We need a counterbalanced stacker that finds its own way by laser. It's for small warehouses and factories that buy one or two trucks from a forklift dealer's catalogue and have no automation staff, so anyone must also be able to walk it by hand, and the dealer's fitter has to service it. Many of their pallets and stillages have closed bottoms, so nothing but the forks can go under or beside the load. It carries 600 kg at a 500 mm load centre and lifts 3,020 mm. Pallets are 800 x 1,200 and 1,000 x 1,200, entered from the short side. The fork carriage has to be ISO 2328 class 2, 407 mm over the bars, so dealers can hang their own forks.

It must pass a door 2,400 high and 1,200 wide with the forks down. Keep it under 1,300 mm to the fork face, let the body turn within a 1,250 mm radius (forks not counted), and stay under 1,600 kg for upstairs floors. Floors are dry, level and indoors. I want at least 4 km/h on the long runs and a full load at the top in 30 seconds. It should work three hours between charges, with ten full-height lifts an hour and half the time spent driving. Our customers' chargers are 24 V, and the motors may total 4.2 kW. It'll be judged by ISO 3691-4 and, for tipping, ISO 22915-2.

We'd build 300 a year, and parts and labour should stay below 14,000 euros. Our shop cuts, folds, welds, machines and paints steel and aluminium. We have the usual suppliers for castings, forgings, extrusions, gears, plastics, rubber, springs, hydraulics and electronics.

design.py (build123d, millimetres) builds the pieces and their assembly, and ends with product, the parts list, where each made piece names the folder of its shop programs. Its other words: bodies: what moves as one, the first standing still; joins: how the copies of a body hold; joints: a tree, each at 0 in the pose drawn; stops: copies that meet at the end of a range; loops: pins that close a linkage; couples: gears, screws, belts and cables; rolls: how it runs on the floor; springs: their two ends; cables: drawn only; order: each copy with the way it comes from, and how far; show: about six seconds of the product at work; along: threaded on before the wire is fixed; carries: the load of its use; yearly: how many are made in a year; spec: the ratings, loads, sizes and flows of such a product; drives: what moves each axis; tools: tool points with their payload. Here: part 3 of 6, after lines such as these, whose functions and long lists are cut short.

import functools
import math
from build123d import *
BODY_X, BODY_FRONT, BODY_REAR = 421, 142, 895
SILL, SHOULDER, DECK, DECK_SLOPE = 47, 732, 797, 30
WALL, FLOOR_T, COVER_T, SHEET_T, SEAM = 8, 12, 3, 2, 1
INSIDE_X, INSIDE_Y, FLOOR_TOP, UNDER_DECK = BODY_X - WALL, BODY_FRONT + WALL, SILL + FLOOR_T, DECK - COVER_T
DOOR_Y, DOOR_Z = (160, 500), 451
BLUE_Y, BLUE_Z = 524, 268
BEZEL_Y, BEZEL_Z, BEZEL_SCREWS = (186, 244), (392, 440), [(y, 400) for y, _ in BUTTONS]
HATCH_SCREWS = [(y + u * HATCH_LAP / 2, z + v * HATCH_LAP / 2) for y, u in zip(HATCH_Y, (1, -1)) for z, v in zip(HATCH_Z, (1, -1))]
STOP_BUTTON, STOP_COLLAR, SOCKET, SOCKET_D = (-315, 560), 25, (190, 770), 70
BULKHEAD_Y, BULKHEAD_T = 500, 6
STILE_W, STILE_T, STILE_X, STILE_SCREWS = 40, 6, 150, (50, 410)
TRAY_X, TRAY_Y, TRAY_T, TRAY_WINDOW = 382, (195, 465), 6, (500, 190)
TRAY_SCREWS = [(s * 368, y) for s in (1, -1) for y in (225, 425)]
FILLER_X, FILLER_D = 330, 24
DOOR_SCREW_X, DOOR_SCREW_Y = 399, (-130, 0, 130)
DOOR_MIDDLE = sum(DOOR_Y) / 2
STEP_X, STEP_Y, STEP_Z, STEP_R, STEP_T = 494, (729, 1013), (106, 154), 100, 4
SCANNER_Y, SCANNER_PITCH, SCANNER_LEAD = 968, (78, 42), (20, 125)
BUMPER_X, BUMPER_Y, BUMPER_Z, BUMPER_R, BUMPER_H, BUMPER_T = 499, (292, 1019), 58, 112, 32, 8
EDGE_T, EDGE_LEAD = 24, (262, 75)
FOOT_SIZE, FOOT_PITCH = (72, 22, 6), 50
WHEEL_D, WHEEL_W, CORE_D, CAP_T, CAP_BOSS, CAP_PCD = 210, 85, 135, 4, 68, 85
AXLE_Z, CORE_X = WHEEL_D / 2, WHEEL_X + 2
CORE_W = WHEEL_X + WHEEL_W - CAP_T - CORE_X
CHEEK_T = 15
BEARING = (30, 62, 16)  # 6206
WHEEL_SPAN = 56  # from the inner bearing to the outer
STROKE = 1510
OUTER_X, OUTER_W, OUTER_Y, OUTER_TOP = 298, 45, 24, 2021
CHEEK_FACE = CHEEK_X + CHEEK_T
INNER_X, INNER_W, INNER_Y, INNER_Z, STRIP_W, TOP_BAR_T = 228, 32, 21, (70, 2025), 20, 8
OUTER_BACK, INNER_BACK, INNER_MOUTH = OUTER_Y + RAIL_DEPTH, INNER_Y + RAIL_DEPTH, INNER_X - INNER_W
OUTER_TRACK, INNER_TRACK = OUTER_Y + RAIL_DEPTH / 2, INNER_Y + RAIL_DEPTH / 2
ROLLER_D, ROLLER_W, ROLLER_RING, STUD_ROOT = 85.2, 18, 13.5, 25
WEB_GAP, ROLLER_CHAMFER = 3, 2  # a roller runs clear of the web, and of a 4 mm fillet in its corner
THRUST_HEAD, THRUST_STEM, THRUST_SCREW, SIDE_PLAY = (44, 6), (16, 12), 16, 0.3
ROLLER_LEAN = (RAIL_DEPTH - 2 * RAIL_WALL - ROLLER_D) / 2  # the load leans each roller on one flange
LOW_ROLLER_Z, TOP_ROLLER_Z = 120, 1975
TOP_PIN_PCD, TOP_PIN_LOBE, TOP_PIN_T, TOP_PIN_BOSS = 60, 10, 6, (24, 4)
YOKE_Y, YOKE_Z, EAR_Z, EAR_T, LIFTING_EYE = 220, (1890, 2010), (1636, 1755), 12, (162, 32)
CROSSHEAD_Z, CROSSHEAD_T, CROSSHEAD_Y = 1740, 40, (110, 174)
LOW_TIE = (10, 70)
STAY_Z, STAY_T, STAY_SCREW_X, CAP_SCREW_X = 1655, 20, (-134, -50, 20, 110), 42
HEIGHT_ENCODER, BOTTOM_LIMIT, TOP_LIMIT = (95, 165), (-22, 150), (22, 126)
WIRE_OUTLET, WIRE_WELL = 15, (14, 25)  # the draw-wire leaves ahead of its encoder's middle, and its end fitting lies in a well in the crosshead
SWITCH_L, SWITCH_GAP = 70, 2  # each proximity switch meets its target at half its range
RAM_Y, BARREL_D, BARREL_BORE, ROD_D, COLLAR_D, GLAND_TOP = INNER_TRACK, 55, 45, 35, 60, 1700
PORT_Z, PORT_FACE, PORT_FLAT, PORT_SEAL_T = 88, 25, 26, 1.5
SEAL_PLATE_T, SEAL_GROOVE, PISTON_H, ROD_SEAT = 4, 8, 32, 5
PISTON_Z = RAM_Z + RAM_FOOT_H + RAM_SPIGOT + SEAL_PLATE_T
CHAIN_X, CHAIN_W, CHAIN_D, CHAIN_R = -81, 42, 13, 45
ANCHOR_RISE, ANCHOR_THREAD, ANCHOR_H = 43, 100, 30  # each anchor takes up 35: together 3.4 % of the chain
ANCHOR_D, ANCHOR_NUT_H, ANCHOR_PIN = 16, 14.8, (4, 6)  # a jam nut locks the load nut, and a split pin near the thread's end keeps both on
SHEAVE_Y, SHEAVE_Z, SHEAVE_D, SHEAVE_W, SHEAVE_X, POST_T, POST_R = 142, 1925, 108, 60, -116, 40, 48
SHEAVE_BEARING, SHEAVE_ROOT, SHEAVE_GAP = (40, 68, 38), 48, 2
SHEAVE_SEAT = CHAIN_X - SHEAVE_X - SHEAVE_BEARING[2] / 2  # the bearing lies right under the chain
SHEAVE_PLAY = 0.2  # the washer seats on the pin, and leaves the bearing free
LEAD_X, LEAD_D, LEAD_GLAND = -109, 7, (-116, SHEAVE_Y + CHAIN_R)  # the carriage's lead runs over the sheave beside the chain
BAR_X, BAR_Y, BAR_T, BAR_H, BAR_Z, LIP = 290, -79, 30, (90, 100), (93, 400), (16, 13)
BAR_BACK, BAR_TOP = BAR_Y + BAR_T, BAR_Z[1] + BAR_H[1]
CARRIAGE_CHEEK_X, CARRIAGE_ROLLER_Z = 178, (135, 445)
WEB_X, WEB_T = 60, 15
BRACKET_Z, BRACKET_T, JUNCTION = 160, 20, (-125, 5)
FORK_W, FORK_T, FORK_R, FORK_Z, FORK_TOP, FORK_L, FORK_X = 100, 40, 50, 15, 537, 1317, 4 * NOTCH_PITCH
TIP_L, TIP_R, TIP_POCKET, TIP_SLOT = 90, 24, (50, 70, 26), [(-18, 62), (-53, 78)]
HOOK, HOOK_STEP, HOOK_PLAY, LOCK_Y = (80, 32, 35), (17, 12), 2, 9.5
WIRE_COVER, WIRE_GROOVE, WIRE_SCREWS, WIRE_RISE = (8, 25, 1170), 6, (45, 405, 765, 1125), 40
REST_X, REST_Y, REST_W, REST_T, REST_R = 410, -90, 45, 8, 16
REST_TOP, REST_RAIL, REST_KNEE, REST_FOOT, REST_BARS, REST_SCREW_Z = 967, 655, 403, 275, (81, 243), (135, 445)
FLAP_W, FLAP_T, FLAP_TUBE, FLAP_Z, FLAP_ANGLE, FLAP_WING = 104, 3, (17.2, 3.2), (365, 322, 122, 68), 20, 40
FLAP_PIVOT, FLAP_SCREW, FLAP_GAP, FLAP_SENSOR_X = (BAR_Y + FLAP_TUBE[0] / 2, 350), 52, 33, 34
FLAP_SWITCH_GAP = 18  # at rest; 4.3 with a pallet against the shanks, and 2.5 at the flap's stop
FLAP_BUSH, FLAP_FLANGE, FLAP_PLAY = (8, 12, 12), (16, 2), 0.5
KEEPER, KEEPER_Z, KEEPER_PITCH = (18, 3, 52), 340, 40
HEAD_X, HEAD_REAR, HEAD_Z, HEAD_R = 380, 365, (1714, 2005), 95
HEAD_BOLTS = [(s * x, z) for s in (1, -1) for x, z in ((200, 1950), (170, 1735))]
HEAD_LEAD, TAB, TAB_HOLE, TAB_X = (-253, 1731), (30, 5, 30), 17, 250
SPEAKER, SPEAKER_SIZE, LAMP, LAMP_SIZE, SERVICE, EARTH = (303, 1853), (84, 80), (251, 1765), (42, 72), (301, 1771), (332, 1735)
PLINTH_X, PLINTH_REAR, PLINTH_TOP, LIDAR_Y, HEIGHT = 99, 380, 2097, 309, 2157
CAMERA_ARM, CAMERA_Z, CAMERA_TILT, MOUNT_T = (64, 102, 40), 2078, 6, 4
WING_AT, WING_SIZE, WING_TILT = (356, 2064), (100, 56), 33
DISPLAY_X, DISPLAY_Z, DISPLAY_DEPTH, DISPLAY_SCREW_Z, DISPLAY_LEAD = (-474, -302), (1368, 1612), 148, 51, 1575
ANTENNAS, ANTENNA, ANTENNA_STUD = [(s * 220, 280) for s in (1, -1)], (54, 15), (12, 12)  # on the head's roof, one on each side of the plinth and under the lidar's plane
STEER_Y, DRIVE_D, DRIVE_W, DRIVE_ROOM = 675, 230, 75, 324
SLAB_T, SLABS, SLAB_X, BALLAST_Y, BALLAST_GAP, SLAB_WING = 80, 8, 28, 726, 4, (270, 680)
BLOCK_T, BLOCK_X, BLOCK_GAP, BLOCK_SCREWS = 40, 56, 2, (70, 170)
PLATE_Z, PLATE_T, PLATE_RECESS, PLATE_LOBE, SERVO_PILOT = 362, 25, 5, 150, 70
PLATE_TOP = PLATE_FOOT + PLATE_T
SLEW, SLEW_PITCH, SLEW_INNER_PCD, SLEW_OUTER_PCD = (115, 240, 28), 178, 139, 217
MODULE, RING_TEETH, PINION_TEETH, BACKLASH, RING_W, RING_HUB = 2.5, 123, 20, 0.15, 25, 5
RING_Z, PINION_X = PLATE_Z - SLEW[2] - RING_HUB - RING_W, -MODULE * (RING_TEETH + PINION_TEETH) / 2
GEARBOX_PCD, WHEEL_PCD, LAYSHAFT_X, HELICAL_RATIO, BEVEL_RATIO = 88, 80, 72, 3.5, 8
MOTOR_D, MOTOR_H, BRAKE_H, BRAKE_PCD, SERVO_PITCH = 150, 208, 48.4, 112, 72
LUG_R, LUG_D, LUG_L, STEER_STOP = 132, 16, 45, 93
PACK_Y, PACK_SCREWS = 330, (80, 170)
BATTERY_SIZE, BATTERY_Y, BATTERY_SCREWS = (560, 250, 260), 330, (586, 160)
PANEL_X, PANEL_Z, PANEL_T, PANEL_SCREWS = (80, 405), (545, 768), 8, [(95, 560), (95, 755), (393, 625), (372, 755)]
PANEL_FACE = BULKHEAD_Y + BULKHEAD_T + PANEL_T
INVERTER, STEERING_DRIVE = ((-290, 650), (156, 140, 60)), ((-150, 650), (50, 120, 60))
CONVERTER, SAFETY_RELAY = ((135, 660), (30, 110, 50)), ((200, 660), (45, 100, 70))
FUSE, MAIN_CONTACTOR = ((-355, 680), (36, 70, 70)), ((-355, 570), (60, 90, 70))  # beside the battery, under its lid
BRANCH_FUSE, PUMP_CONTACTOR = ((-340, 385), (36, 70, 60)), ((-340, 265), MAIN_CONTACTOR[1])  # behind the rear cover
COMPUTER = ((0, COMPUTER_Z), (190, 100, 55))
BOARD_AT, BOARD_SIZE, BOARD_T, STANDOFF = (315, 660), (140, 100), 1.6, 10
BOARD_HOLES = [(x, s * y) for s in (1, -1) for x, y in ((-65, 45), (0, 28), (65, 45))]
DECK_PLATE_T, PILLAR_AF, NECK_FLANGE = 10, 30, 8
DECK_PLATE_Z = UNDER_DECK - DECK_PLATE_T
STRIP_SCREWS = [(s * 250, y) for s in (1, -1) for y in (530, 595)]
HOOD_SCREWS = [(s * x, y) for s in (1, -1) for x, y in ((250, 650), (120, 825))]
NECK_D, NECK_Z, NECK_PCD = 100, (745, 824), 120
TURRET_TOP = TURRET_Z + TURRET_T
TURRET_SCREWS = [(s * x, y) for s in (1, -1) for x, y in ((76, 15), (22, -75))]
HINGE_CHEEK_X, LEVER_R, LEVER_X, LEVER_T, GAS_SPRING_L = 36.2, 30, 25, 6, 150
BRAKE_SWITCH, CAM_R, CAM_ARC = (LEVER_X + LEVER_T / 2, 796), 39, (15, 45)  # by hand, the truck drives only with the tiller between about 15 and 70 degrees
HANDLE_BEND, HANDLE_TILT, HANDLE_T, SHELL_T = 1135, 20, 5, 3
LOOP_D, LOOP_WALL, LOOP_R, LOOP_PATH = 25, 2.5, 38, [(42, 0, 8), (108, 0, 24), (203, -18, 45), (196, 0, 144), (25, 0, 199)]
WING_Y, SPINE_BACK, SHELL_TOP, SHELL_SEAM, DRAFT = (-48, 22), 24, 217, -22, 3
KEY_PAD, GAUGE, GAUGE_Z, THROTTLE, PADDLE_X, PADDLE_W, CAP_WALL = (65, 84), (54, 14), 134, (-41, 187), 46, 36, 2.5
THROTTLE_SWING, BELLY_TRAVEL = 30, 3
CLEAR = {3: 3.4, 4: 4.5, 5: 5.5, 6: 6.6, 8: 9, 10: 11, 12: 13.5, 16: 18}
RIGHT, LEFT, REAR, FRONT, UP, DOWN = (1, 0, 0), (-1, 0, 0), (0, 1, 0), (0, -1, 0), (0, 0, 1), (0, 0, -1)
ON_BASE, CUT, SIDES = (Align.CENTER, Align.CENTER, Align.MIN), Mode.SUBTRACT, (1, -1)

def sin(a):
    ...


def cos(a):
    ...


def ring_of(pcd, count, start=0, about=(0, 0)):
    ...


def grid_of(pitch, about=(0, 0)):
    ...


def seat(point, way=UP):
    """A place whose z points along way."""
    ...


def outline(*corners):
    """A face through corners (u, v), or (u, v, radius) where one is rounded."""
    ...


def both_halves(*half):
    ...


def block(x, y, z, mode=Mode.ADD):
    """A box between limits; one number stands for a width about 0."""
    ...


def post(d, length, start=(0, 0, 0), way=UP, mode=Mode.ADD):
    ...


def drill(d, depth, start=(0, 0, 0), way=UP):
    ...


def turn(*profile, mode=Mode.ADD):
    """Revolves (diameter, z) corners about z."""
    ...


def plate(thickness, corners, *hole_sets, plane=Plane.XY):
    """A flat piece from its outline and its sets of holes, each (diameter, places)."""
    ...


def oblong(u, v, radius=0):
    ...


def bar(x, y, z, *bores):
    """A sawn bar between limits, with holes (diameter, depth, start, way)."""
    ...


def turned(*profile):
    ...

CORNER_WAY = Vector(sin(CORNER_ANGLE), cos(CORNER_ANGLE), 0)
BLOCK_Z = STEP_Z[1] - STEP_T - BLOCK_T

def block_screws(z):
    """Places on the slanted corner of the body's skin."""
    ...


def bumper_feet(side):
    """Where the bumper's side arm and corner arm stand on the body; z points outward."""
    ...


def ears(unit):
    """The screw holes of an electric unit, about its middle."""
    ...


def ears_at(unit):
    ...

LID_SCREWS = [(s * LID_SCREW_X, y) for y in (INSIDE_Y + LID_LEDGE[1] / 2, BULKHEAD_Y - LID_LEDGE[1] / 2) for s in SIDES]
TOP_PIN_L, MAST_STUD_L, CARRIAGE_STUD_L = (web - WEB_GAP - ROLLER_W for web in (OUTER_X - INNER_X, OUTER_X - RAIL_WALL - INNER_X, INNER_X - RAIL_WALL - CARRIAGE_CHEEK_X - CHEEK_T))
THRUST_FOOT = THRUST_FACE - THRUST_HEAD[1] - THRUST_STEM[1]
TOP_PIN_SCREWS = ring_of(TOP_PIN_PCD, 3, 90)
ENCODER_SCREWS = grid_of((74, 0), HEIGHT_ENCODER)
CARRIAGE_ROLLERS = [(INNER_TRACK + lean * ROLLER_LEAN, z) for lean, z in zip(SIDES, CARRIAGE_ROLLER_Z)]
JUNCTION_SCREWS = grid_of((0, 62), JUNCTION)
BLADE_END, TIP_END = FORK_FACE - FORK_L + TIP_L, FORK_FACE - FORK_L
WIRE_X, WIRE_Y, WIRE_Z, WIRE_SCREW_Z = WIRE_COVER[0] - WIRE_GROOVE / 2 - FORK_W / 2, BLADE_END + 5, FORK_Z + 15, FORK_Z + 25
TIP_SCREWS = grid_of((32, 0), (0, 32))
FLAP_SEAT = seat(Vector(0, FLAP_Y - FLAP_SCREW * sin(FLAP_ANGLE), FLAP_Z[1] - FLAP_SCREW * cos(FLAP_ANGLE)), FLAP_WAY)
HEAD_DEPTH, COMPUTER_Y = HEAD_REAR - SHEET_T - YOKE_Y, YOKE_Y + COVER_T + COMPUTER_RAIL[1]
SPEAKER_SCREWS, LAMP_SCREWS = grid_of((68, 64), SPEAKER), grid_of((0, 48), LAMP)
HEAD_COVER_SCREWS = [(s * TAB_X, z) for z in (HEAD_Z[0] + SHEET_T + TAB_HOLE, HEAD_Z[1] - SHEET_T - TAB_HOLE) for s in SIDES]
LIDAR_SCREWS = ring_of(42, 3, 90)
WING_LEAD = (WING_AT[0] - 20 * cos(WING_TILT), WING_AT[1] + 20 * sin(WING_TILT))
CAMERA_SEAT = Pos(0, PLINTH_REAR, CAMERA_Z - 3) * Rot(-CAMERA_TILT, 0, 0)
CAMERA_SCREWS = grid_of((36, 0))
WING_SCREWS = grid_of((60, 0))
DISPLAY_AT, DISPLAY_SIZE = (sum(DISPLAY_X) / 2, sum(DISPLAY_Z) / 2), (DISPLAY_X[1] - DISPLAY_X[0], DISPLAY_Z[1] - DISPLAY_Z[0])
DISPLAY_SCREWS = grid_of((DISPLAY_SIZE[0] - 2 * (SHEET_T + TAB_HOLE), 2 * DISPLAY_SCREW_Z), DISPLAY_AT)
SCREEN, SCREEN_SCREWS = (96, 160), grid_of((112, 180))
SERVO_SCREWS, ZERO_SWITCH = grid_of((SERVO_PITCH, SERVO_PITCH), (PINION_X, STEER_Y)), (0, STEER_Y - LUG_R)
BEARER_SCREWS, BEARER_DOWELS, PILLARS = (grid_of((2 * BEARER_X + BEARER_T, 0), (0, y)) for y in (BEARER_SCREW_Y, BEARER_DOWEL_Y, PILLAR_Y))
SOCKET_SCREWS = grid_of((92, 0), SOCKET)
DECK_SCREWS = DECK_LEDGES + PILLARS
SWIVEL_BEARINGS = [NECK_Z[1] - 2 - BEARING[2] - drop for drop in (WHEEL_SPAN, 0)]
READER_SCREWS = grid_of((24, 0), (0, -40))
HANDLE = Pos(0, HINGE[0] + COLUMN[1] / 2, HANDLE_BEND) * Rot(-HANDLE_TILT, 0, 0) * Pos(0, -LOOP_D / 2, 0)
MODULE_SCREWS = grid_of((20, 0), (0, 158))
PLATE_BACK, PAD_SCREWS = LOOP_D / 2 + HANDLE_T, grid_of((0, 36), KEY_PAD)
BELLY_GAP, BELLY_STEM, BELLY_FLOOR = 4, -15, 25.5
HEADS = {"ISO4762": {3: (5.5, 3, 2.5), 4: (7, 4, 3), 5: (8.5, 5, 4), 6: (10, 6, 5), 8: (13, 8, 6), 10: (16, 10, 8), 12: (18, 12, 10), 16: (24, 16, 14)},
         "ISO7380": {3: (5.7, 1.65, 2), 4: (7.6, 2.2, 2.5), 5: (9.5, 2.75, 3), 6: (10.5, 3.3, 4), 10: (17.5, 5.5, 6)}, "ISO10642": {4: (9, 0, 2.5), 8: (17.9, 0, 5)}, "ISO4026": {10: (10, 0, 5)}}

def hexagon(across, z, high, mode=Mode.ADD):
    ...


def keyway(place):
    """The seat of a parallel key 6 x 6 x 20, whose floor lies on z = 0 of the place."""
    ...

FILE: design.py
def make_split_pin():  # its eye stands on z = 0, and its legs are opened beyond the anchor
    wire, gap, eye, neck, opened = 3.6, 0.04, 1.8, 4.5, 60
    with BuildPart() as pin:
        for side, tail in zip(SIDES, (9, 5)):
            with BuildSketch() as section:  # half-round wire, with its flat inside
                Circle(wire / 2)
                with Locations((side * (gap - wire), 0)):
                    Rectangle(2 * wire, 2 * wire, mode=CUT)
            with BuildLine(Plane.XZ) as leg:
                shank = Line((side * gap, 0), (side * gap, -ANCHOR_D))
                bend = JernArc(shank @ 1, shank % 1, wire, side * opened)
                Line(bend @ 1, bend @ 1 + bend % 1 * tail)
            sweep(section.sketch, leg.line)
        throat = (neck**2 + gap**2 - eye**2) / (2 * (eye - gap))
        x, z = (throat + gap) * eye / (throat + eye), throat * neck / (throat + eye)
        with BuildLine(Plane.XZ) as loop:
            foot = TangentArc((-gap, 0), (-x, z), tangent=(0, 1))
            crown = TangentArc((-x, z), (x, z), tangent=foot % 1)
            TangentArc((x, z), (gap, 0), tangent=crown % 1)
        sweep(section.sketch, loop.line)
    return pin.part


def make_standoff():
    with BuildPart() as standoff:
        Cylinder(0.59 * 5.5, STANDOFF, align=ON_BASE)
        chamfer(standoff.edges().filter_by(GeomType.CIRCLE), 0.44)
        with BuildSketch():
            RegularPolygon(5.5 / 2, 6, major_radius=False, rotation=30)
        extrude(amount=STANDOFF, mode=Mode.INTERSECT)
        drill(3, 6, (0, 0, STANDOFF), DOWN)
        turn((0, 0), (2.35, 0), (2.35, -0.75), (3, -0.75), (3, -5.7), (2.4, -6), (0, -6))
    return standoff.part


# ---------------------------------------------------------------- Bought bearings, wheels and seals
def race(inside, outside, wide, pitch, outer, ball=3):
    """One ring of a rolling bearing; the rolling elements are drawn as a ridge on the inner ring."""
    track, rim, corner = (pitch + 0.1, outside, outside - 1.6) if outer else (pitch, inside, inside + 1.6)
    return turned((corner, 0), (rim, 0.8), (rim, wide - 0.8), (corner, wide), (track, wide), (track, wide / 2 + ball), (track + 2 * ball, wide / 2), (track, wide / 2 - ball), (track, 0))


def make_flap_bush():  # as pressed in, its bore is G7 on the bright pin's h9
    (bore, outside, long), (flange, thick) = FLAP_BUSH, FLAP_FLANGE
    bore, outside, foot = bore + 0.05, outside + 0.04, thick - long
    return turned((bore + 0.8, foot), (outside - 0.8, foot), (outside, foot + 0.4), (outside, 0), (flange, 0), (flange, thick), (bore + 0.8, thick), (bore, thick - 0.4), (bore, foot + 0.4))


def make_roller_tyre():
    middle = ROLLER_RING / 2
    return turned((46.1, 0), (ROLLER_D - 2, 0), (ROLLER_D, 1), (ROLLER_D, ROLLER_W - ROLLER_CHAMFER), (ROLLER_D - 2 * ROLLER_CHAMFER, ROLLER_W), (52, ROLLER_W), (52, ROLLER_RING),
                  (46.1, ROLLER_RING), (46.1, middle + 3), (52.1, middle), (46.1, middle - 3))


def make_slewing_outer_ring():
    with BuildPart() as ring:
        add(race(*SLEW, SLEW_PITCH, True, 7))
        for x, y in ring_of(SLEW_OUTER_PCD, 12):
            drill(9, SLEW[2], (x, y, 0))
            drill(14, 8.6, (x, y, 0))
    return ring.part


def make_slewing_inner_ring():
    with BuildPart() as ring:
        add(race(*SLEW, SLEW_PITCH, False, 7))
        for x, y in ring_of(SLEW_INNER_PCD, 12):
            drill(8, SLEW[2], (x, y, 0))
    return ring.part


def make_load_tyre():
    band = CORE_D - 0.09  # the steel band is sold about 0.1 under its core
    return turned((band, 0), (WHEEL_D, 0, 7), (WHEEL_D, WHEEL_W, 7), (band, WHEEL_W))


def make_drive_wheel():
    half = DRIVE_W / 2
    with BuildPart() as wheel:
        turn((50, 6), (150, 6), (160, -half), (DRIVE_D, -half, 8), (DRIVE_D, half, 8), (160, half), (150, 20), (50, 20))
        for x, y in ring_of(WHEEL_PCD, 5):
            drill(13, 14, (x, y, 6))
    return wheel.part


def make_piston_seal():  # a symmetric U-cup, which seals on the bore and on the piston's spigot
    return turned((35.7, 0), (44.3, 0), (44.8, 0.42), (44.5, 2.8), (45, 5.74), (43.8, 7), (42, 7), (40, 3.85, 0.5), (38, 7), (36.2, 7), (35, 5.74), (35.5, 2.8), (35.2, 0.42))


def make_wiper():
    return turned((ROD_D + 2, 0), (43.08, 0), (43.08, 5), (ROD_D + 2, 7), (ROD_D, 7))


def make_o_ring():
    with BuildPart() as ring:
        Torus(17.5 / 2, 1.25)
    return ring.part


def make_breather():
    with BuildPart() as breather:
        post(5, 5, way=DOWN)
        hexagon(8, 0, 4)
        drill(2.5, 9, (0, 0, -5))
    return breather.part


def make_burst_valve():
    with BuildPart() as valve:
        post(16, 12, way=DOWN)
        hexagon(22, 0, 12)
        post(16, 26)
        drill(8, 38, (0, 0, -12))
    return valve.part


def make_chain_anchor():
    with BuildPart() as anchor:
        post(ANCHOR_D, ANCHOR_THREAD, way=DOWN)
        drill(ANCHOR_PIN[0], ANCHOR_D, (0, ANCHOR_D / 2, ANCHOR_PIN[1] - ANCHOR_THREAD), FRONT)
        block(CHAIN_W, 20, (0, ANCHOR_H))
        for side in SIDES:
            block((side * 5, side * 9), 20, (12, ANCHOR_H), CUT)
    return anchor.part


def make_cable_gland():
    with BuildPart() as gland:
        turn((0, -8), (16, -8), (16, 0), (15.2, 0), (15.2, 5.5), (21.2, 5.5), (21.2, 19), (15.2, 25), (0, 25))
        hexagon(19, 0, 3.5)
        drill(LEAD_D + 0.2, 33, (0, 0, -8))
    return gland.part


def grommet(hole, wall):
    """Its flange lies under z = 0; the lip at its other end is pushed through the wall."""
    rim, lip = 8 if hole > 30 else 4, hole + (4 if hole > 30 else 1.4)
    return turned((hole - rim, -1.8), (hole + rim, -1.8), (hole + rim, 0), (hole, 0), (hole, wall), (lip, wall), (hole - 0.6, wall + 2), (hole - rim, wall + 2))


def make_safety_edge():
    half = BUMPER_H / 2
    with BuildPart() as edge:
        with BuildLine() as path:
            FilletPolyline(*both_halves((BUMPER_X, BUMPER_Y[0]), (BUMPER_X, BUMPER_Y[1])), radius=BUMPER_R)
        sweep(Plane.XZ.offset(-BUMPER_Y[0]) * outline((BUMPER_X, -half), (BUMPER_X + EDGE_T, -half, half - 1), (BUMPER_X + EDGE_T, half, half - 1), (BUMPER_X, half)), path.wire())
    return edge.part

def make_gas_spring_tube():
    with BuildPart() as piece:
        post(14, 6, (-3, 0, 0), RIGHT)
        block(6, 10, (0, 17))
        post(18, 74, (0, 0, 16))
        drill(8.2, 70, (0, 0, 20))
        drill(8.1, 6, (-3, 0, 0), RIGHT)
    return piece.part


def make_gas_spring_rod():
    with BuildPart() as piece:
        post(14, 6, (-3, 0, 0), RIGHT)
        block(6, 10, (0, -17))
        post(8, 72, (0, 0, -16), DOWN)
        drill(8.1, 6, (-3, 0, 0), RIGHT)
    return piece.part


# ---------------------------------------------------------------- Bought drive units, about the steering axis
HUB_Z, GEAR_Z, INPUT_TOP, SHAFT_END = DRIVE_D / 2, 246, RING_Z + 28, RING_Z + 2 - PLATE_Z
GEAR_D = 2 * LAYSHAFT_X * HELICAL_RATIO / (HELICAL_RATIO + 1)


def make_gearbox_case():
    with BuildPart() as case:
        post(124, RING_Z - 236, (0, 0, 236))
        post(132, RING_Z - 256, (LAYSHAFT_X, 0, 236))
        post(59.95, 6, (0, 0, RING_Z))
        block((44, 112), 140, (HUB_Z, 236))
        post(140, 68, (44, 0, HUB_Z), RIGHT)
        drill(GEAR_D + 4, 22, (LAYSHAFT_X, 0, GEAR_Z - 0.1))
        drill(36, 22, (0, 0, GEAR_Z - 0.1))
        drill(30.1, 80, (0, 0, GEAR_Z - 6))
        drill(124, 52, (49.9, 0, HUB_Z), RIGHT)
        drill(40.1, 64, (44, 0, HUB_Z), RIGHT)
        drill(20.1, 116, (LAYSHAFT_X, 0, HUB_Z + 45))
        for x, y in ring_of(GEARBOX_PCD, 6):
            drill(10, 20, (x, y, RING_Z), DOWN)
    return case.part


def make_gearbox_input():
    pinion = 2 * LAYSHAFT_X - GEAR_D - 0.4
    with BuildPart() as shaft:
        turn((0, GEAR_Z - 5), (30, GEAR_Z - 5), (30, GEAR_Z), (pinion, GEAR_Z), (pinion, GEAR_Z + 21.8), (30, GEAR_Z + 21.8), (30, INPUT_TOP), (20, INPUT_TOP), (20, RING_Z), (0, RING_Z))
        block(6, (0, 12.8), (RING_Z, INPUT_TOP), CUT)
    return shaft.part


def make_gearbox_layshaft():
    return turned((0, HUB_Z + 42), (14, HUB_Z + 42), (20, HUB_Z + 58), (20, GEAR_Z), (GEAR_D, GEAR_Z), (GEAR_D, GEAR_Z + 21.8), (20, GEAR_Z + 21.8), (20, GEAR_Z + 29), (0, GEAR_Z + 29))


def make_gearbox_output():
    with BuildPart() as shaft:
        turn((0, 8), (49.9, 8), (49.9, 20), (106, 20), (106, 40), (40, 40), (40, 50), (120, 50), (120, 61.6), (84, 64), (40, 64), (40, 107.9), (0, 107.9))
        for x, y in ring_of(WHEEL_PCD, 5):
            post(12, 29, (x, y, 20), DOWN)
    return shaft.part


MOTOR_STUDS = [(x, 86, MOTOR_H) for x in (-18, 0, 18)]


def make_motor_case():
    with BuildPart() as case:
        turn((20.1, -3), (SLEW[0] - 0.05, -3), (SLEW[0] - 0.05, 0), (160, 0), (160, 12), (MOTOR_D, 12), (MOTOR_D, MOTOR_H), (20.1, MOTOR_H), (20.1, 186), (116, 186), (116, 20), (20.1, 20))
        block(56, (70, 100), (140, MOTOR_H - 8))
        for x, y, z in MOTOR_STUDS:
            post(10, 8, (x, y, z), DOWN)
        for x, y in ring_of(SLEW_INNER_PCD, 6):
            drill(CLEAR[8], 12, (x, y, 0))
            drill(17, MOTOR_H, (x, y, 12))
        for x, y in ring_of(BRAKE_PCD, 3, 90):
            drill(6, 14, (x, y, MOTOR_H), DOWN)
    return case.part


def make_motor_stator():
    return turned((76.8, 45), (84, 45), (84, 26, 5), (108, 26, 5), (108, 45), (116, 45), (116, 161), (108, 161), (108, 180, 5), (84, 180, 5), (84, 161), (76.8, 161))


MOTOR_KEYS = [Plane(origin=(0, 6.5, z), x_dir=UP, z_dir=REAR).location for z in (SHAFT_END + 13, MOTOR_H + 10, MOTOR_H + BRAKE_H + 11)]


def make_motor_rotor():
    top = MOTOR_H + BRAKE_H + 22
    with BuildPart() as rotor:
        turn((0, SHAFT_END), (20, SHAFT_END), (20, 20.1), (28, 20.1), (28, 45), (76, 45), (76, 161), (28, 161), (28, 185.9), (20, 185.9), (20, top), (0, top))
        for place in MOTOR_KEYS:
            keyway(place)
    return rotor.part


def make_brake_body():
    with BuildPart() as body:
        turn((35, 16.2), (128, 16.2), (128, BRAKE_H - 1.3), (125.4, BRAKE_H), (35, BRAKE_H))
        for x, y in ring_of(BRAKE_PCD, 3, 90):
            post(10, 17, (x, y, 0))
            drill(6.4, BRAKE_H, (x, y, 0))
    return body.part


def make_brake_plate():
    return plate(7, oblong(127, 127, 63), (35, [(0, 0)]), (10.4, ring_of(BRAKE_PCD, 3, 90)), plane=Plane.XY.offset(9))


def make_brake_disc():
    with BuildPart() as disc:
        turn((20, 0), (100, 0), (100, 9), (34, 9), (34, 20), (20, 20))
        block(6, (0, 12.8), (0, 20), CUT)
    return disc.part


def make_encoder_case():
    with BuildPart() as case:
        turn((30.2, 0), (124, 0), (124, 2), (58, 2), (58, 26), (0, 26), (0, 23), (50, 23), (50, 8), (30.2, 8))
        for x, y in ring_of(BRAKE_PCD, 3, 90):
            drill(6.4, 2, (x, y, 0))
    return case.part


def make_encoder_hub():  # keyed, so that it cannot slip and show too low a speed
    with BuildPart() as hub:
        turn((20, 1), (30, 1), (30, 8.2), (48, 8.2), (48, 10), (30, 10), (30, 21), (20, 21))
        block(6, (0, 12.8), (1, 21), CUT)
    return hub.part


SERVO_NOSE, SERVO_TOP = RING_Z + RING_W + 5 - PLATE_TOP, 208
PINION_Z = RING_Z - 1
SERVO_RATIO, SERVO_FLANGE, SERVO_CARRIER, SERVO_SUN, SERVO_SHAFT = 35, 80, 30, 18, 14  # the planet wheels between the motor's shaft and the carrier are left undrawn
SERVO_STATOR, SERVO_STACK, SERVO_COIL, SERVO_GAP = (54, 30), (104, 154), 10, 0.5  # the stator's outside and bore, its ends, its winding heads, and the air gap
STEERING_KEY = Plane(origin=(6, 0, PINION_Z + 14 - PLATE_TOP), x_dir=UP, z_dir=RIGHT).location


def make_steering_gearbox():
    with BuildPart() as case:
        extrude(outline(*oblong(90, 90, 8)), 10)
        turn((SERVO_SHAFT + 0.1, SERVO_FLANGE), (70, SERVO_FLANGE), (70, 0), (69.9, 0), (69.9, SERVO_NOSE), (25.1, SERVO_NOSE), (25.1, 12), (56, 12), (56, SERVO_CARRIER), (SERVO_SHAFT + 0.1, SERVO_CARRIER))
        drill(25.1, 12)
        for x, y in grid_of((SERVO_PITCH, SERVO_PITCH)):
            drill(CLEAR[8], 10, (x, y, 0))
    return case.part


def make_steering_motor():
    with BuildPart() as motor:
        extrude(Plane.XY.offset(SERVO_FLANGE) * outline(*oblong(60, 60, 8)), SERVO_TOP - 30 - SERVO_FLANGE)
        drill(SERVO_SHAFT + 0.1, SERVO_TOP, (0, 0, SERVO_FLANGE))
        drill(SERVO_STATOR[0], SERVO_STACK[1] - SERVO_STACK[0] + 2 * (SERVO_COIL + 2), (0, 0, SERVO_STACK[0] - SERVO_COIL - 2))
        post(56, 22, (0, 0, SERVO_TOP - 30))  # absolute encoder
        post(16, 8, (14, 0, SERVO_TOP - 8))
    return motor.part


def make_steering_stator():
    (outside, bore), (low, high) = SERVO_STATOR, SERVO_STACK
    with BuildPart() as stator:
        turn(*oblong((bore, outside), SERVO_STACK))
        turn(*oblong((bore + 4, outside - 4), (low - SERVO_COIL, high + SERVO_COIL), 3))
    return stator.part


def make_steering_rotor():  # its shaft ends as the sun wheel, inside the gearbox's carrier
    magnets, (low, high), collar, end = SERVO_STATOR[1] - 2 * SERVO_GAP, SERVO_STACK, SERVO_COIL + 1.9, SERVO_TOP - 31
    with BuildPart() as rotor:
        turn(*oblong((0, SERVO_SHAFT), (SERVO_SUN + 0.1, end)))
        turn(*oblong((0, SERVO_SHAFT + 4), (low - collar, high + collar)))
        turn(*oblong((0, magnets), SERVO_STACK))
    return rotor.part


def make_steering_shaft():
    end, shoulder = PINION_Z + 0.5 - PLATE_TOP, PINION_Z + RING_W + 3 - PLATE_TOP
    with BuildPart() as shaft:
        turn((0, end + 18), (8, end + 18), (8, end), (19, end), (19, shoulder), (25, shoulder), (25, 12.1), (55, 12.1), (55, SERVO_CARRIER - 0.1), (0, SERVO_CARRIER - 0.1))
        drill(SERVO_SHAFT + 0.1, SERVO_CARRIER, (0, 0, SERVO_SUN))
        keyway(STEERING_KEY)
    return shaft.part


PACK_AXIS, PACK_OUTLET, PACK_SENSOR, PACK_FILLER = 95, (-30, 40), (28, 42), 220
LOWERING_VALVE, HOLDING_VALVE, PACK_SCREW_Z = (28, -38), (28, 2), PACK_AXIS + 90


def make_power_pack():
    with BuildPart() as pack:
        post(165, 225, (55, 0, PACK_AXIS), RIGHT)  # tank
        fillet(pack.edges().sort_by(Axis.X)[-1], 20)
        post(32, 26, (PACK_FILLER, 0, PACK_AXIS + 76))  # filler neck
        block(110, 120, (6, PACK_AXIS + 60))  # pump and valve block
        extrude(outline(*oblong(PACK_SCREWS[0] + 30, PACK_SCREWS[1] + 30, 8)), 6)
        for x, y in (LOWERING_VALVE, HOLDING_VALVE):  # the coils of two seat valves in series
            post(36, 70, (x, y, PACK_AXIS + 60))
        block((-55, 0), (-48, 24), (PACK_AXIS + 60, PACK_AXIS + 110))  # manifold; its two screws face the service cover
        post(12, 14, (-55, -28, PACK_SCREW_Z), LEFT)  # manual lowering screw, past both seat valves and through the flow limiter
        post(28, 12, (-69, -28, PACK_SCREW_Z), LEFT)
        post(22, 24, (-55, 6, PACK_SCREW_Z), LEFT)  # relief valve
        post(20, 50, (*PACK_SENSOR, PACK_AXIS + 60))  # pressure sensor
        post(24, 16, (*PACK_OUTLET, PACK_AXIS + 60))
        post(114, 190, (-55, 0, PACK_AXIS), LEFT)  # motor
        post(90, 12, (-245, 0, PACK_AXIS), LEFT)
        for x in (-135, -210):
            post(14, 18, (x, 50, PACK_AXIS), REAR)
        for x, y in grid_of(PACK_SCREWS):
            drill(CLEAR[8], 6, (x, y, 0))
    return pack.part


def make_oil_filler():  # its neck is screwed through the tray
    with BuildPart() as filler:
        turn((16, -30), (FILLER_D - 4, -30), (FILLER_D - 4, -12), (FILLER_D, -12), (FILLER_D, 0), (28, 0), (28, 20), (40, 20), (40, 42, 4), (0, 42), (0, 36), (16, 36))
        hexagon(30, 0, 8)
        drill(16, 8)
    return filler.part


# ---------------------------------------------------------------- Bought electrics and sensors
# The two plugs on the battery's top: middle (x, y), and size
MAIN_PLUG, CHARGE_PLUG = ((-200, 90), (80, 70, 60)), ((8, 100), (44, 50, 40))
PLUG_NOSE, PLUG_RIM = 35, 10  # each stands so deep in its socket, where its sprung contacts hold it


def make_battery():
    wide, deep, high = BATTERY_SIZE
    with BuildPart() as battery:
        extrude(outline(*oblong(wide, deep, 8)), high)
        block(wide + 50, deep - 50, (0, 4))
        for side in SIDES:  # handles
            block((side * wide / 2, side * (wide / 2 + 14)), 120, (high - 60, high - 48))
        for x, y in grid_of(BATTERY_SCREWS):
            drill(CLEAR[6], 4, (x, y, 0))
        for middle, size in (MAIN_PLUG, CHARGE_PLUG):
            extrude(Pos(*middle, high) * outline(*oblong(*[s - 2 * PLUG_RIM + 0.2 for s in size[:2]], 3)), -PLUG_NOSE - 1, mode=CUT)
    return battery.part


def battery_plug(unit):
    _, (wide, deep, high) = unit
    with BuildPart() as plug:
        extrude(outline(*oblong(wide, deep, 5)), high)
        extrude(outline(*oblong(wide - 2 * PLUG_RIM, deep - 2 * PLUG_RIM, 3)), -PLUG_NOSE)
        block(wide - 10, (-deep / 2, -deep / 2 - 32), (high - 14, high - 2))  # pull handle
        block(wide - 26, (-deep / 2, -deep / 2 - 24), (high - 14, high - 2), CUT)
    return plug.part


def electric_unit(unit, fins=0, studs=()):
    """A cased unit on a flange, with a row of terminals at each end; studs stand on its face."""
    wide, high, deep = unit[1]
    with BuildPart() as case:
        extrude(outline(*oblong(wide + 24, high, 3)), 3)
        extrude(outline(*oblong(wide, high, 3)), deep)
        block(wide - 8, high + 16, (8, deep - 6))
        for k in range(fins):
            x = wide * ((k + 1) / (fins + 1) - 0.5)
            block((x - 2, x + 2), (-0.15 * high, 0.4 * high), (deep - 6, deep), CUT)
        for x, y in studs:
            post(12, 8, (x, y, deep))
        for x, y in ears(unit):
            drill(CLEAR[5], 3, (x, y, 0))
    return case.part


def make_junction_box():
    with BuildPart() as box:
        extrude(outline(*oblong(30, 76, 4)), 3)
        extrude(outline(*oblong(50, 48, 4)), 30)
        for x, y in grid_of((0, 62)):
            drill(CLEAR[5], 3, (x, y, 0))
    return box.part


def make_height_encoder():
    with BuildPart() as case:
        extrude(outline(*oblong(86, 30, 4)), 3)
        extrude(outline(*oblong(60, 60, 6)), 46)
        post(10, 6, (0, -WIRE_OUTLET, 46))
        for x, y in grid_of((74, 0)):
            drill(CLEAR[5], 3, (x, y, 0))
    return case.part


def make_wire_anchor():  # the draw-wire's end fitting: its stop buffer, a swivel, and a slotted stud
    body, top = WIRE_WELL[1], CROSSHEAD_T + 10
    with BuildPart() as anchor:
        turn((0, 0), (10, 0, 2), (10, 8), (8, 8), (8, body - 1), (6, body - 1), (6, top - 0.5), (5, top), (0, top))
        block(1, 6, (top - 2, top), CUT)
    return anchor.part


def make_proximity_switch():  # its sensing face lies on z = 0
    return turned((0, 0), (11, 0), (12, -0.5), (12, 8 - SWITCH_L), (10, 8 - SWITCH_L), (10, -SWITCH_L), (0, -SWITCH_L))


def make_brake_switch():
    return bar(15, 32, (0, 18), *[(CLEAR[4], 18, (x, y, 0), UP) for x, y in grid_of((0, 22))], *[(8, 5, (x, y, 18), DOWN) for x, y in grid_of((0, 22))])


def make_swivel_reader():
    return bar(34, (-9, 13), (-16, 0), *[(CLEAR[4], 16, (x, 0, 0), DOWN) for x, _ in READER_SCREWS])


def make_tip_sensor():
    with BuildPart() as sensor:
        block(46, (3, 54), (-18, 0))
        block(22, (-24, 3), (-8, -6.5))
        for x, y in TIP_SCREWS:
            drill(CLEAR[4], 18, (x, y, 0), DOWN)
    return sensor.part


def make_lidar():
    high = HEIGHT - PLINTH_TOP
    with BuildPart() as lidar:
        turn((0, 0), (60, 0), (56, high - 12), (72, high - 8), (72, high - 4), (56, high), (0, high))
        for x, y in LIDAR_SCREWS:
            drill(4, 8, (x, y, 0))
    return lidar.part


def make_antenna():  # the head's roof is its ground plane
    (wide, high), (stud, long) = ANTENNA, ANTENNA_STUD
    return turned((0, -long), (stud, -long), (stud, 0), (wide, 0), (wide - 4, high, 6), (0, high))


def make_scanner():
    with BuildPart() as scanner:
        extrude(outline(*oblong(100, 66, 10)), -44)
        turn((0, -44), (62, -44), (54, -66), (62, -66), (62, -70), (0, -70))
        for x, y in grid_of(SCANNER_PITCH):
            drill(5, 10, (x, y, 0), DOWN)
    return scanner.part


def make_rear_camera():
    with BuildPart() as camera:
        extrude(outline(*oblong(72, 32, 10)), 28)
        drill(14, 1.5, (0, 0, 28), DOWN)
        for x, y in CAMERA_SCREWS:
            drill(CLEAR[4], 28, (x, y, 0))
            drill(8, 20, (x, y, 28), DOWN)
    return camera.part


def make_side_camera():
    with BuildPart() as camera:
        extrude(outline(*oblong(WING_SIZE[0] - 12, WING_SIZE[1], 5)), 40)
        for x in (-24, 0, 24):
            drill(16, 1.5, (x, 0, 40), DOWN)
        for x, y in WING_SCREWS:
            drill(4, 9, (x, y, 0))
    return camera.part


def make_speaker():
    with BuildPart() as speaker:
        extrude(outline(*oblong(*SPEAKER_SIZE, 3)), 8)
        post(60, 32, way=DOWN)
        for k in range(-4, 5):
            block((7 * k - 1.5, 7 * k + 1.5), 2 * math.sqrt(33**2 - (7 * k) ** 2), (6, 8), CUT)
        for y, z in SPEAKER_SCREWS:
            drill(4, 6.5, (y - SPEAKER[0], z - SPEAKER[1], 0))
    return speaker.part


def make_lamp():
    with BuildPart() as lamp:
        with BuildSketch():
            SlotOverall(LAMP_SIZE[1], LAMP_SIZE[0], rotation=90)
        extrude(amount=9)
        fillet(lamp.edges().group_by(Axis.Z)[-1], 3)
        post(12, 10, way=DOWN)
        for _, z in LAMP_SCREWS:
            drill(4, 6.5, (0, z - LAMP[1], 0))
    return lamp.part


def make_service_socket():
    return turned((0, -24), (32, -24), (32, 0), (48, 0), (46, 3), (22, 3), (22, -14), (0, -14))


def make_push_button():
    return turned((0, -34), (19, -34), (19, 0), (24, 0), (22, 2), (14, 2), (14, 0.5), (0, 0.5))


def make_key_switch():
    with BuildPart() as switch:
        turn((0, -34), (19, -34), (19, 0), (24, 0), (22, 3), (0, 3))
        block(2, 9, (-12, 3), CUT)
    return switch.part


def make_socket_cap():
    with BuildPart() as cap:
        turn((0, 0), (SOCKET_D - 2, 0), (SOCKET_D, 1), (SOCKET_D, 10), (SOCKET_D - 6, 10), (SOCKET_D - 6, 3), (0, 3))
        block(3, 30, (3, 14))
    return cap.part


def make_charging_socket():
    with BuildPart() as socket:
        extrude(outline(*oblong(106, 80, 12)), -3)
        turn((0, -44), (SOCKET_D + 6, -44), (SOCKET_D + 6, DECK_PLATE_T), (0, DECK_PLATE_T))
        drill(SOCKET_D, 36, (0, 0, DECK_PLATE_T), DOWN)
        for side in SIDES:
            post(14, 18, (side * 14, 0, -28))  # the contacts lie in sleeves
            drill(6, 14, (side * 14, 0, -10), DOWN)
            post(6, 14, (0, side * 16, -28))  # pilot contact
            drill(CLEAR[5], 3, (side * 46, 0, 0), DOWN)
    return socket.part


def make_stop_body():
    return turned((0, -13), (22, -13), (22, 0), (29.5, 0), (29.5, STOP_COLLAR, 1.2), (18.3, STOP_COLLAR), (18.3, STOP_COLLAR - 6), (0, STOP_COLLAR - 6))


def make_stop_head():  # z = 0 is the top of the collar
    with BuildPart() as head:
        turn((0, -0.8), (18.04, -0.8), (18.04, 9), (40, 9, 1.5), (40, 28, 9.5), (0, 28))
        with BuildSketch(Plane.XY.offset(28)):  # arrows that show the way to release it
            for angle in (0, 120, 240):
                SlotArc(CenterArc((0, 0), 7.6, angle, 60), 1.4)
                with Locations(Pos(7.6 * cos(angle), 7.6 * sin(angle)) * Rot(0, 0, angle + 30)):
                    RegularPolygon(2.8, 3)
        extrude(amount=-0.7, mode=CUT)
    return head.part


def make_stop_nut():
    with BuildPart() as ring:
        turn((22, -8), (29, -8), (29, -2), (22, -2))
        for x, y in ring_of(29, 12):
            drill(2.9, 8, (x, y, 0), DOWN)
    return ring.part


def make_stop_contacts():
    with BuildPart() as contacts:
        extrude(Plane.XY.offset(-13) * outline(*oblong(29.5, 29.5, 2)), -6)
        for side in SIDES:
            block((side * 0.15, side * 9.85), 38, (-19, -47))
    return contacts.part


def make_screen():
    with BuildPart() as screen:
        extrude(outline(*oblong(SCREEN[0] + 32, SCREEN[1] + 38, 6)), 8)
        extrude(outline(*oblong(SCREEN[0] - 1, SCREEN[1] - 1, 4)), -28)
        block(*SCREEN, (7, 8), CUT)
        for x, y in SCREEN_SCREWS:
            drill(4, 6.5, (x, y, 0))
    return screen.part


def make_switch_module():
    with BuildPart() as module:
        block(36, (-50, LOOP_D / 2), (150, 200))
        drill(9.1, 36, (-18, *THROTTLE), RIGHT)
        block(12.1, (BELLY_STEM - 6.05, BELLY_STEM + 6.05), (176 - BELLY_TRAVEL, 200), CUT)
        for x, z in MODULE_SCREWS:
            drill(4, 11, (x, LOOP_D / 2, z), FRONT)
    return module.part


def make_throttle_shaft():
    with BuildPart() as shaft:
        post(9, 44, (-22, 0, 0), RIGHT)
        block(2 * (PADDLE_X + PADDLE_W - CAP_WALL), 6, 6)
    return shaft.part


def make_belly_stem():
    return bar(12, (BELLY_STEM - 6, BELLY_STEM + 6), (176, SHELL_TOP + BELLY_GAP + BELLY_FLOOR))


def make_key_pad():
    with BuildPart() as pad:
        extrude(outline(*oblong(32, 64, 4)), 5)
        for y in (-12, 12):
            post(16, 7, (0, y, 0))
        post(10, 8, way=DOWN)
        for _, z in PAD_SCREWS:
            drill(3, 4, (0, z - KEY_PAD[1], 0))
    return pad.part


def make_charge_gauge():
    with BuildPart() as gauge:
        extrude(outline(*oblong(*GAUGE, 6.5)), -12)
    return gauge.part


# ---------------------------------------------------------------- Places
def frame_at(origin, x, y):
    return Plane(origin=origin, x_dir=x, z_dir=Vector(x).cross(Vector(y))).location


def pair(x, thickness, y=0, z=0):
    """A flat piece on each side of the truck, from x outward."""
    return [Pos(x, y, z), Pos(-x - thickness, y, z)]


def on_level(z, places, way=UP):
    return [seat((x, y, z), way) for x, y in places]


def on_wall(y, places, way):
    return [seat((x, y, z), way) for x, z in places]


def on_side(x, places, way):
    return [seat((x, y, z), way) for y, z in places]


def upon(bases, z, places=((0, 0),), flip=False):
    """Places on each of the bases, at the height z in its frame."""
    return [base * Pos(x, y, z) * Rot(180 * flip, 0, 0) for base in bases for x, y in places]


STEER, MOTOR = Pos(0, STEER_Y, 0), Pos(0, STEER_Y, PLATE_Z)
HUB, SERVO, BRAKE = seat((0, STEER_Y, HUB_Z), RIGHT), Pos(PINION_X, STEER_Y, PLATE_TOP), Pos(0, STEER_Y, PLATE_Z + MOTOR_H)
PACK, BATTERY = Pos(0, PACK_Y, FLOOR_TOP), Pos(0, BATTERY_Y, DOOR_Z + TRAY_T)
AXLES = [seat((s * CHEEK_FACE, 0, AXLE_Z), (s, 0, 0)) for s in SIDES]
CORES = upon(AXLES, CORE_X - CHEEK_FACE)
FEET = bumper_feet(1) + bumper_feet(-1)
TOP_PINS = [seat((s * OUTER_X, INNER_TRACK + ROLLER_LEAN, TOP_ROLLER_Z), (-s, 0, 0)) * Rot(0, 0, 90 - 90 * s) for s in SIDES]
MAST_STUDS = [seat((s * INNER_X, OUTER_TRACK + ROLLER_LEAN, LOW_ROLLER_Z), (s, 0, 0)) for s in SIDES]
CARRIAGE_STUDS = [seat((s * (CARRIAGE_CHEEK_X + CHEEK_T), y, z), (s, 0, 0)) for y, z in CARRIAGE_ROLLERS for s in SIDES]
ROLLERS = upon(TOP_PINS, TOP_PIN_L) + upon(MAST_STUDS, MAST_STUD_L) + upon(CARRIAGE_STUDS, CARRIAGE_STUD_L)
SHEAVE, RAM, PORT = seat((SHEAVE_X, SHEAVE_Y, SHEAVE_Z), RIGHT), Pos(0, RAM_Y, 0), seat((0, RAM_Y + PORT_FACE, PORT_Z), REAR)
WHEEL_BEARINGS = [core * Pos(0, 0, z) for core in CORES for z in (0, WHEEL_SPAN)]
BEARINGS = WHEEL_BEARINGS + [STEER * Pos(0, 0, z) for z in SWIVEL_BEARINGS]
CIRCLIPS = upon(CORES, WHEEL_SPAN + BEARING[2]) + [seat((0, STEER_Y, SWIVEL_BEARINGS[0]), DOWN)]
SHEAVE_END = SHEAVE * Pos(0, 0, SHEAVE_SEAT + SHEAVE_BEARING[2] + SHEAVE_PLAY)
ANCHOR_PLATES = [Pos(CHAIN_X, SHEAVE_Y + CHAIN_R, STAY_Z), Pos(CHAIN_X, SHEAVE_Y - CHAIN_R, BRACKET_Z)]
FORKS = [Pos(s * FORK_X, 0, 0) for s in SIDES]
TIPS = [fork * Pos(0, TIP_END, FORK_Z) for fork in FORKS]
HOOKS = [fork * place for fork in FORKS for place in (Pos(0, BAR_Y, BAR_TOP), Pos(0, BAR_Y, BAR_Z[0] - HOOK_PLAY) * Rot(0, 180, 0))]
KEEPERS = [Pos(s * (WEB_X + WEB_T + KEEPER[1]), BAR_Y - KEEPER[1], KEEPER_Z) * Rot(0, 90 + 90 * s, 0) for s in SIDES]
BRIDGE = FLAP_SEAT * Pos(0, 0, -FLAP_T - FLAP_GAP - 8)
FLAP_SWITCH = BRIDGE * Pos(FLAP_SENSOR_X, 0, 8 + FLAP_GAP - FLAP_SWITCH_GAP)
SWITCHES = [Pos(*BOTTOM_LIMIT, CROSSHEAD_Z - HEADS["ISO4762"][10][1] - SWITCH_GAP), seat((*TOP_LIMIT, INNER_Z[0] + LOW_TIE[1] + STROKE + SWITCH_GAP), DOWN),
            seat((*ZERO_SWITCH, RING_Z + LUG_L + SWITCH_GAP), DOWN)]
SWITCH_NUTS = on_level(STAY_Z + STAY_T, [BOTTOM_LIMIT, TOP_LIMIT]) + upon([BRIDGE], 0, [(FLAP_SENSOR_X, 0)], True) + on_level(PLATE_TOP, [ZERO_SWITCH])
WING_WAY = Vector(0, cos(WING_TILT), -sin(WING_TILT))
WINGS = [seat((s * (PLINTH_X + WING_SIZE[0] / 2), *WING_AT), WING_WAY) for s in SIDES]
PLINTH_LEADS = [*[seat((s * PLINTH_X, *WING_LEAD), (-s, 0, 0)) for s in SIDES], seat((0, PLINTH_REAR, CAMERA_Z - 3), FRONT)]
REAR_CAMERA = CAMERA_SEAT * seat((0, CAMERA_ARM[1], 0), REAR)
DISPLAY = seat((DISPLAY_AT[0], OUTER_BACK + DISPLAY_DEPTH, DISPLAY_AT[1]), REAR)
HEAD_TABS = [frame_at((x, HEAD_REAR - SHEET_T, z - way * TAB_HOLE), (0, 0, way), FRONT) for (x, z), way in zip(HEAD_COVER_SCREWS, (1, 1, -1, -1))]
DISPLAY_TABS = [frame_at((x - way * TAB_HOLE, OUTER_BACK, z), (way, 0, 0), REAR) for (x, z), way in zip(DISPLAY_SCREWS, (-1, -1, 1, 1))]
DOORS = [Pos(s * BODY_X, DOOR_MIDDLE, DOOR_Z) * Rot(0, 0, 90 - 90 * s) for s in SIDES]
STILES = [Pos(s * STILE_X, BODY_REAR - SHEET_T, BLUE_Z) for s in SIDES] + [Pos(s * (BODY_X - SHEET_T), BLUE_Y + STILE_W / 2, BLUE_Z) * Rot(0, 0, -90 * s) for s in SIDES]


def halves(z, thickness):
    """A flat piece on the near side, and its copy turned over on the far side."""
    return [Pos(0, 0, z), Pos(0, 0, z + thickness) * Rot(0, 180, 0)]


SLAB_PLACES = [place for k in range(SLABS) for place in halves(FLOOR_TOP + k * SLAB_T, SLAB_T)]
BLOCK_SEATS = [seat((s * point.X, point.Y, point.Z), (-s * CORNER_WAY.X, -CORNER_WAY.Y, 0)) for s in SIDES for point in block_screws(BLOCK_Z + BLOCK_T / 2)]
BOARD = seat((BOARD_AT[0], PANEL_FACE + STANDOFF, BOARD_AT[1]), REAR)
STOP = Pos(*STOP_BUTTON, DECK)
PADS = [HANDLE * seat((s * KEY_PAD[0], WING_Y[0], KEY_PAD[1]), FRONT) for s in SIDES]
EYE_X = LEVER_X - 5
PANEL_UNITS = (INVERTER, STEERING_DRIVE, CONVERTER, SAFETY_RELAY)
BAY_UNITS, REAR_UNITS = (FUSE, MAIN_CONTACTOR), (BRANCH_FUSE, PUMP_CONTACTOR)


def on_panel(unit):
    return seat((unit[0][0], PANEL_FACE, unit[0][1]), REAR)


def behind_bulkhead(unit):
    return seat((unit[0][0], BULKHEAD_Y + BULKHEAD_T, unit[0][1]), REAR)


def in_bay(unit):
    return seat((unit[0][0], BULKHEAD_Y, unit[0][1]), FRONT)


# Every set of screws: its size, and the places where the heads bear. Those that go into steel or iron are set with medium-strength threadlocker
SCREWS = {
    "Bumper screw": ("ISO4762 M6x12", upon(FEET, FOOT_SIZE[2], grid_of((FOOT_PITCH, 0)))),
    "Hub screw": ("ISO7380 M6x12", upon(CORES, CORE_W + CAP_T, ring_of(CAP_PCD, 4, 39))),
    "Scanner screw": ("ISO7380 M5x12", on_level(STEP_Z[1], grid_of(SCANNER_PITCH, (0, SCANNER_Y)))),
    "Block screw": ("ISO10642 M8x25", upon(BLOCK_SEATS, WALL)),

    "Bezel screw": ("ISO7380 M4x8", on_side(BODY_X + SHEET_T, BEZEL_SCREWS, RIGHT)),
    "Thrust screw": (f"ISO4026 M10x{THRUST_SCREW}", upon(ROLLERS, THRUST_FOOT - THRUST_SCREW, flip=True)),
    "Pin screw": ("ISO4762 M8x16", upon(TOP_PINS, -TOP_PIN_T, TOP_PIN_SCREWS, True)),
    "Stay screw": ("ISO4762 M10x30", on_wall(YOKE_Y, [(x, STAY_Z + STAY_T / 2) for x in STAY_SCREW_X], REAR)),
    "Cap screw": ("ISO4762 M8x35", on_wall(RAM_Y - 22, [(s * CAP_SCREW_X, STAY_Z + STAY_T / 2) for s in SIDES], FRONT)),
    "Encoder screw": ("ISO4762 M5x12", on_level(STAY_Z + STAY_T + 3, ENCODER_SCREWS)),
    "Piston screw": ("ISO4762 M10x50", [seat((0, RAM_Y, PISTON_Z - SEAL_PLATE_T), DOWN)]),
    "Rod screw": ("ISO4762 M16x65", [Pos(0, RAM_Y, CROSSHEAD_Z + CROSSHEAD_T)]),
    "Target screw": ("ISO4762 M10x20", on_level(CROSSHEAD_Z, [BOTTOM_LIMIT], DOWN)),
    "Sheave screw": ("ISO4762 M10x20", upon([SHEAVE_END], 4)),
    "Junction screw": ("ISO4762 M5x12", on_level(BRACKET_Z + BRACKET_T + 3, JUNCTION_SCREWS)),
    "Flap screw": ("ISO4762 M8x50", [FLAP_SEAT]),
    "Keeper screw": ("ISO7380 M4x10", on_wall(BAR_Y - KEEPER[1], grid_of((2 * WEB_X + WEB_T, KEEPER_PITCH), (0, KEEPER_Z)), FRONT)),
    "Tip screw": ("ISO4762 M4x25", upon(TIPS, TIP_POCKET[2] - 18, TIP_SCREWS, True)),
    "Wire screw": ("ISO10642 M4x16", [fork * seat((-FORK_W / 2, WIRE_Y + y, WIRE_SCREW_Z), LEFT) for fork in FORKS for y in WIRE_SCREWS]),
    "Fork lock": ("ISO4762 M12x35", upon(HOOKS[::2], HOOK[2] - HOOK_STEP[1], [(0, LOCK_Y)])),
    "Backrest screw": ("ISO7380 M10x25", [seat((s * (BAR_X + REST_T), BAR_Y + BAR_T / 2, z), (s, 0, 0)) for s in SIDES for z in REST_SCREW_Z]),
    "Head bolt": ("ISO4762 M8x12", on_wall(YOKE_Y + COVER_T, HEAD_BOLTS, REAR)),
    "Head screw": ("ISO7380 M5x8", on_wall(HEAD_REAR, HEAD_COVER_SCREWS, REAR)),
    "Earth screw": ("ISO7380 M5x10", on_side(HEAD_X, [EARTH], RIGHT)),
    "Computer screw": ("ISO4762 M5x8", on_wall(COMPUTER_Y + 3, ears_at(COMPUTER), REAR)),
    "Lidar screw": ("ISO4762 M4x8", on_level(PLINTH_TOP - SHEET_T, [(x, LIDAR_Y + y) for x, y in LIDAR_SCREWS], DOWN)),
    "Speaker screw": ("ISO4762 M4x8", on_side(HEAD_X - SHEET_T, SPEAKER_SCREWS, LEFT)),
    "Lamp screw": ("ISO4762 M4x8", [place for s in SIDES for place in on_side(s * (HEAD_X - SHEET_T), LAMP_SCREWS, (-s, 0, 0))]),
    "Camera screw": ("ISO4762 M4x12", upon([REAR_CAMERA], 8, CAMERA_SCREWS)),
    "Wing screw": ("ISO7380 M4x10", upon(WINGS, 0, WING_SCREWS, True)),
    "Screen screw": ("ISO4762 M4x8", upon([DISPLAY], -SHEET_T, SCREEN_SCREWS, True)),
    "Display screw": ("ISO7380 M5x10", on_wall(OUTER_BACK - 4, DISPLAY_SCREWS, FRONT)),
    "Slewing screw": ("ISO4762 M8x35", upon([MOTOR], 8.6 - SLEW[2], ring_of(SLEW_OUTER_PCD, 12), True)),
    "Gear screw": ("ISO4762 M8x30", upon([STEER], RING_Z + 12, ring_of(SLEW_INNER_PCD, 12), True)),
    "Gearbox screw": ("ISO4762 M10x50", upon([STEER], RING_Z + RING_W + RING_HUB + 5, ring_of(GEARBOX_PCD, 6))),
    "Motor screw": ("ISO4762 M8x25", upon([MOTOR], 12, ring_of(SLEW_INNER_PCD, 6))),
    "Brake screw": ("ISO4762 M6x60", upon([BRAKE], BRAKE_H + 2, ring_of(BRAKE_PCD, 3, 90))),
    "Servo screw": ("ISO4762 M8x25", on_level(PLATE_TOP + 10, SERVO_SCREWS)),
    "Pinion screw": ("ISO4762 M8x16", [seat((PINION_X, STEER_Y, PINION_Z - 2), DOWN)]),
    "Bearer screw": ("ISO4762 M12x45", on_level(PLATE_TOP, BEARER_SCREWS)),
    "Pack screw": ("ISO4762 M8x20", upon([PACK], 6, grid_of(PACK_SCREWS))),
    "Contactor screw": ("ISO4762 M5x8", on_wall(BULKHEAD_Y - 3, [p for unit in BAY_UNITS for p in ears_at(unit)], FRONT)
                        + on_wall(BULKHEAD_Y + BULKHEAD_T + 3, [p for unit in REAR_UNITS for p in ears_at(unit)], REAR)),
    "Unit screw": ("ISO4762 M5x10", on_wall(PANEL_FACE + 3, [p for unit in PANEL_UNITS for p in ears_at(unit)], REAR)),
    "Board screw": ("ISO4762 M3x6", upon([BOARD], BOARD_T, BOARD_HOLES)),
    "Panel screw": ("ISO4762 M6x16", on_wall(PANEL_FACE, both_halves(*PANEL_SCREWS), REAR)),
    "Tray screw": ("ISO4762 M6x16", on_level(DOOR_Z + TRAY_T, both_halves(*TRAY_SCREWS[:2]))),
    "Door screw": ("ISO4762 M6x12", upon(DOORS, COVER_T, [(DOOR_SCREW_X - BODY_X, y) for y in DOOR_SCREW_Y])),
    "Battery screw": ("ISO4762 M6x12", upon([BATTERY], 4, grid_of(BATTERY_SCREWS))),
    "Deck screw": ("ISO10642 M8x20", on_level(UNDER_DECK, DECK_SCREWS)),
    "Housing screw": ("ISO4762 M8x16", upon([STEER], DECK_PLATE_Z - NECK_FLANGE, ring_of(NECK_PCD, 4, 45), True)),
    "Reader screw": ("ISO4762 M4x25", upon([STEER], NECK_Z[0] - 16, READER_SCREWS, True)),
    "Socket screw": ("ISO4762 M5x10", on_level(DECK_PLATE_Z - 3, SOCKET_SCREWS, DOWN)),
    "Switch screw": ("ISO4762 M4x20", on_level(TURRET_TOP + 13, grid_of((0, 22), BRAKE_SWITCH))),
    "Turret screw": ("ISO4762 M5x10", upon([STEER], TURRET_TOP + SHELL_T, TURRET_SCREWS)),
    "Module screw": ("ISO7380 M4x16", [HANDLE * place for place in on_wall(PLATE_BACK + SHELL_T, MODULE_SCREWS, REAR)]),
    "Pad screw": ("ISO4762 M3x6", upon(PADS, -SHELL_T, [(0, z - KEY_PAD[1]) for _, z in PAD_SCREWS], True)),
    "Strip screw": ("ISO7380 M6x12", on_level(DECK, STRIP_SCREWS)),
    "Hood screw": ("ISO7380 M6x12", on_level(DECK + 1.6, HOOD_SCREWS)),
    "Lid screw": ("ISO7380 M6x12", on_level(DECK, LID_SCREWS)),
    "Service screw": ("ISO7380 M6x10", on_side(-BODY_X - SHEET_T, HATCH_SCREWS, LEFT)),
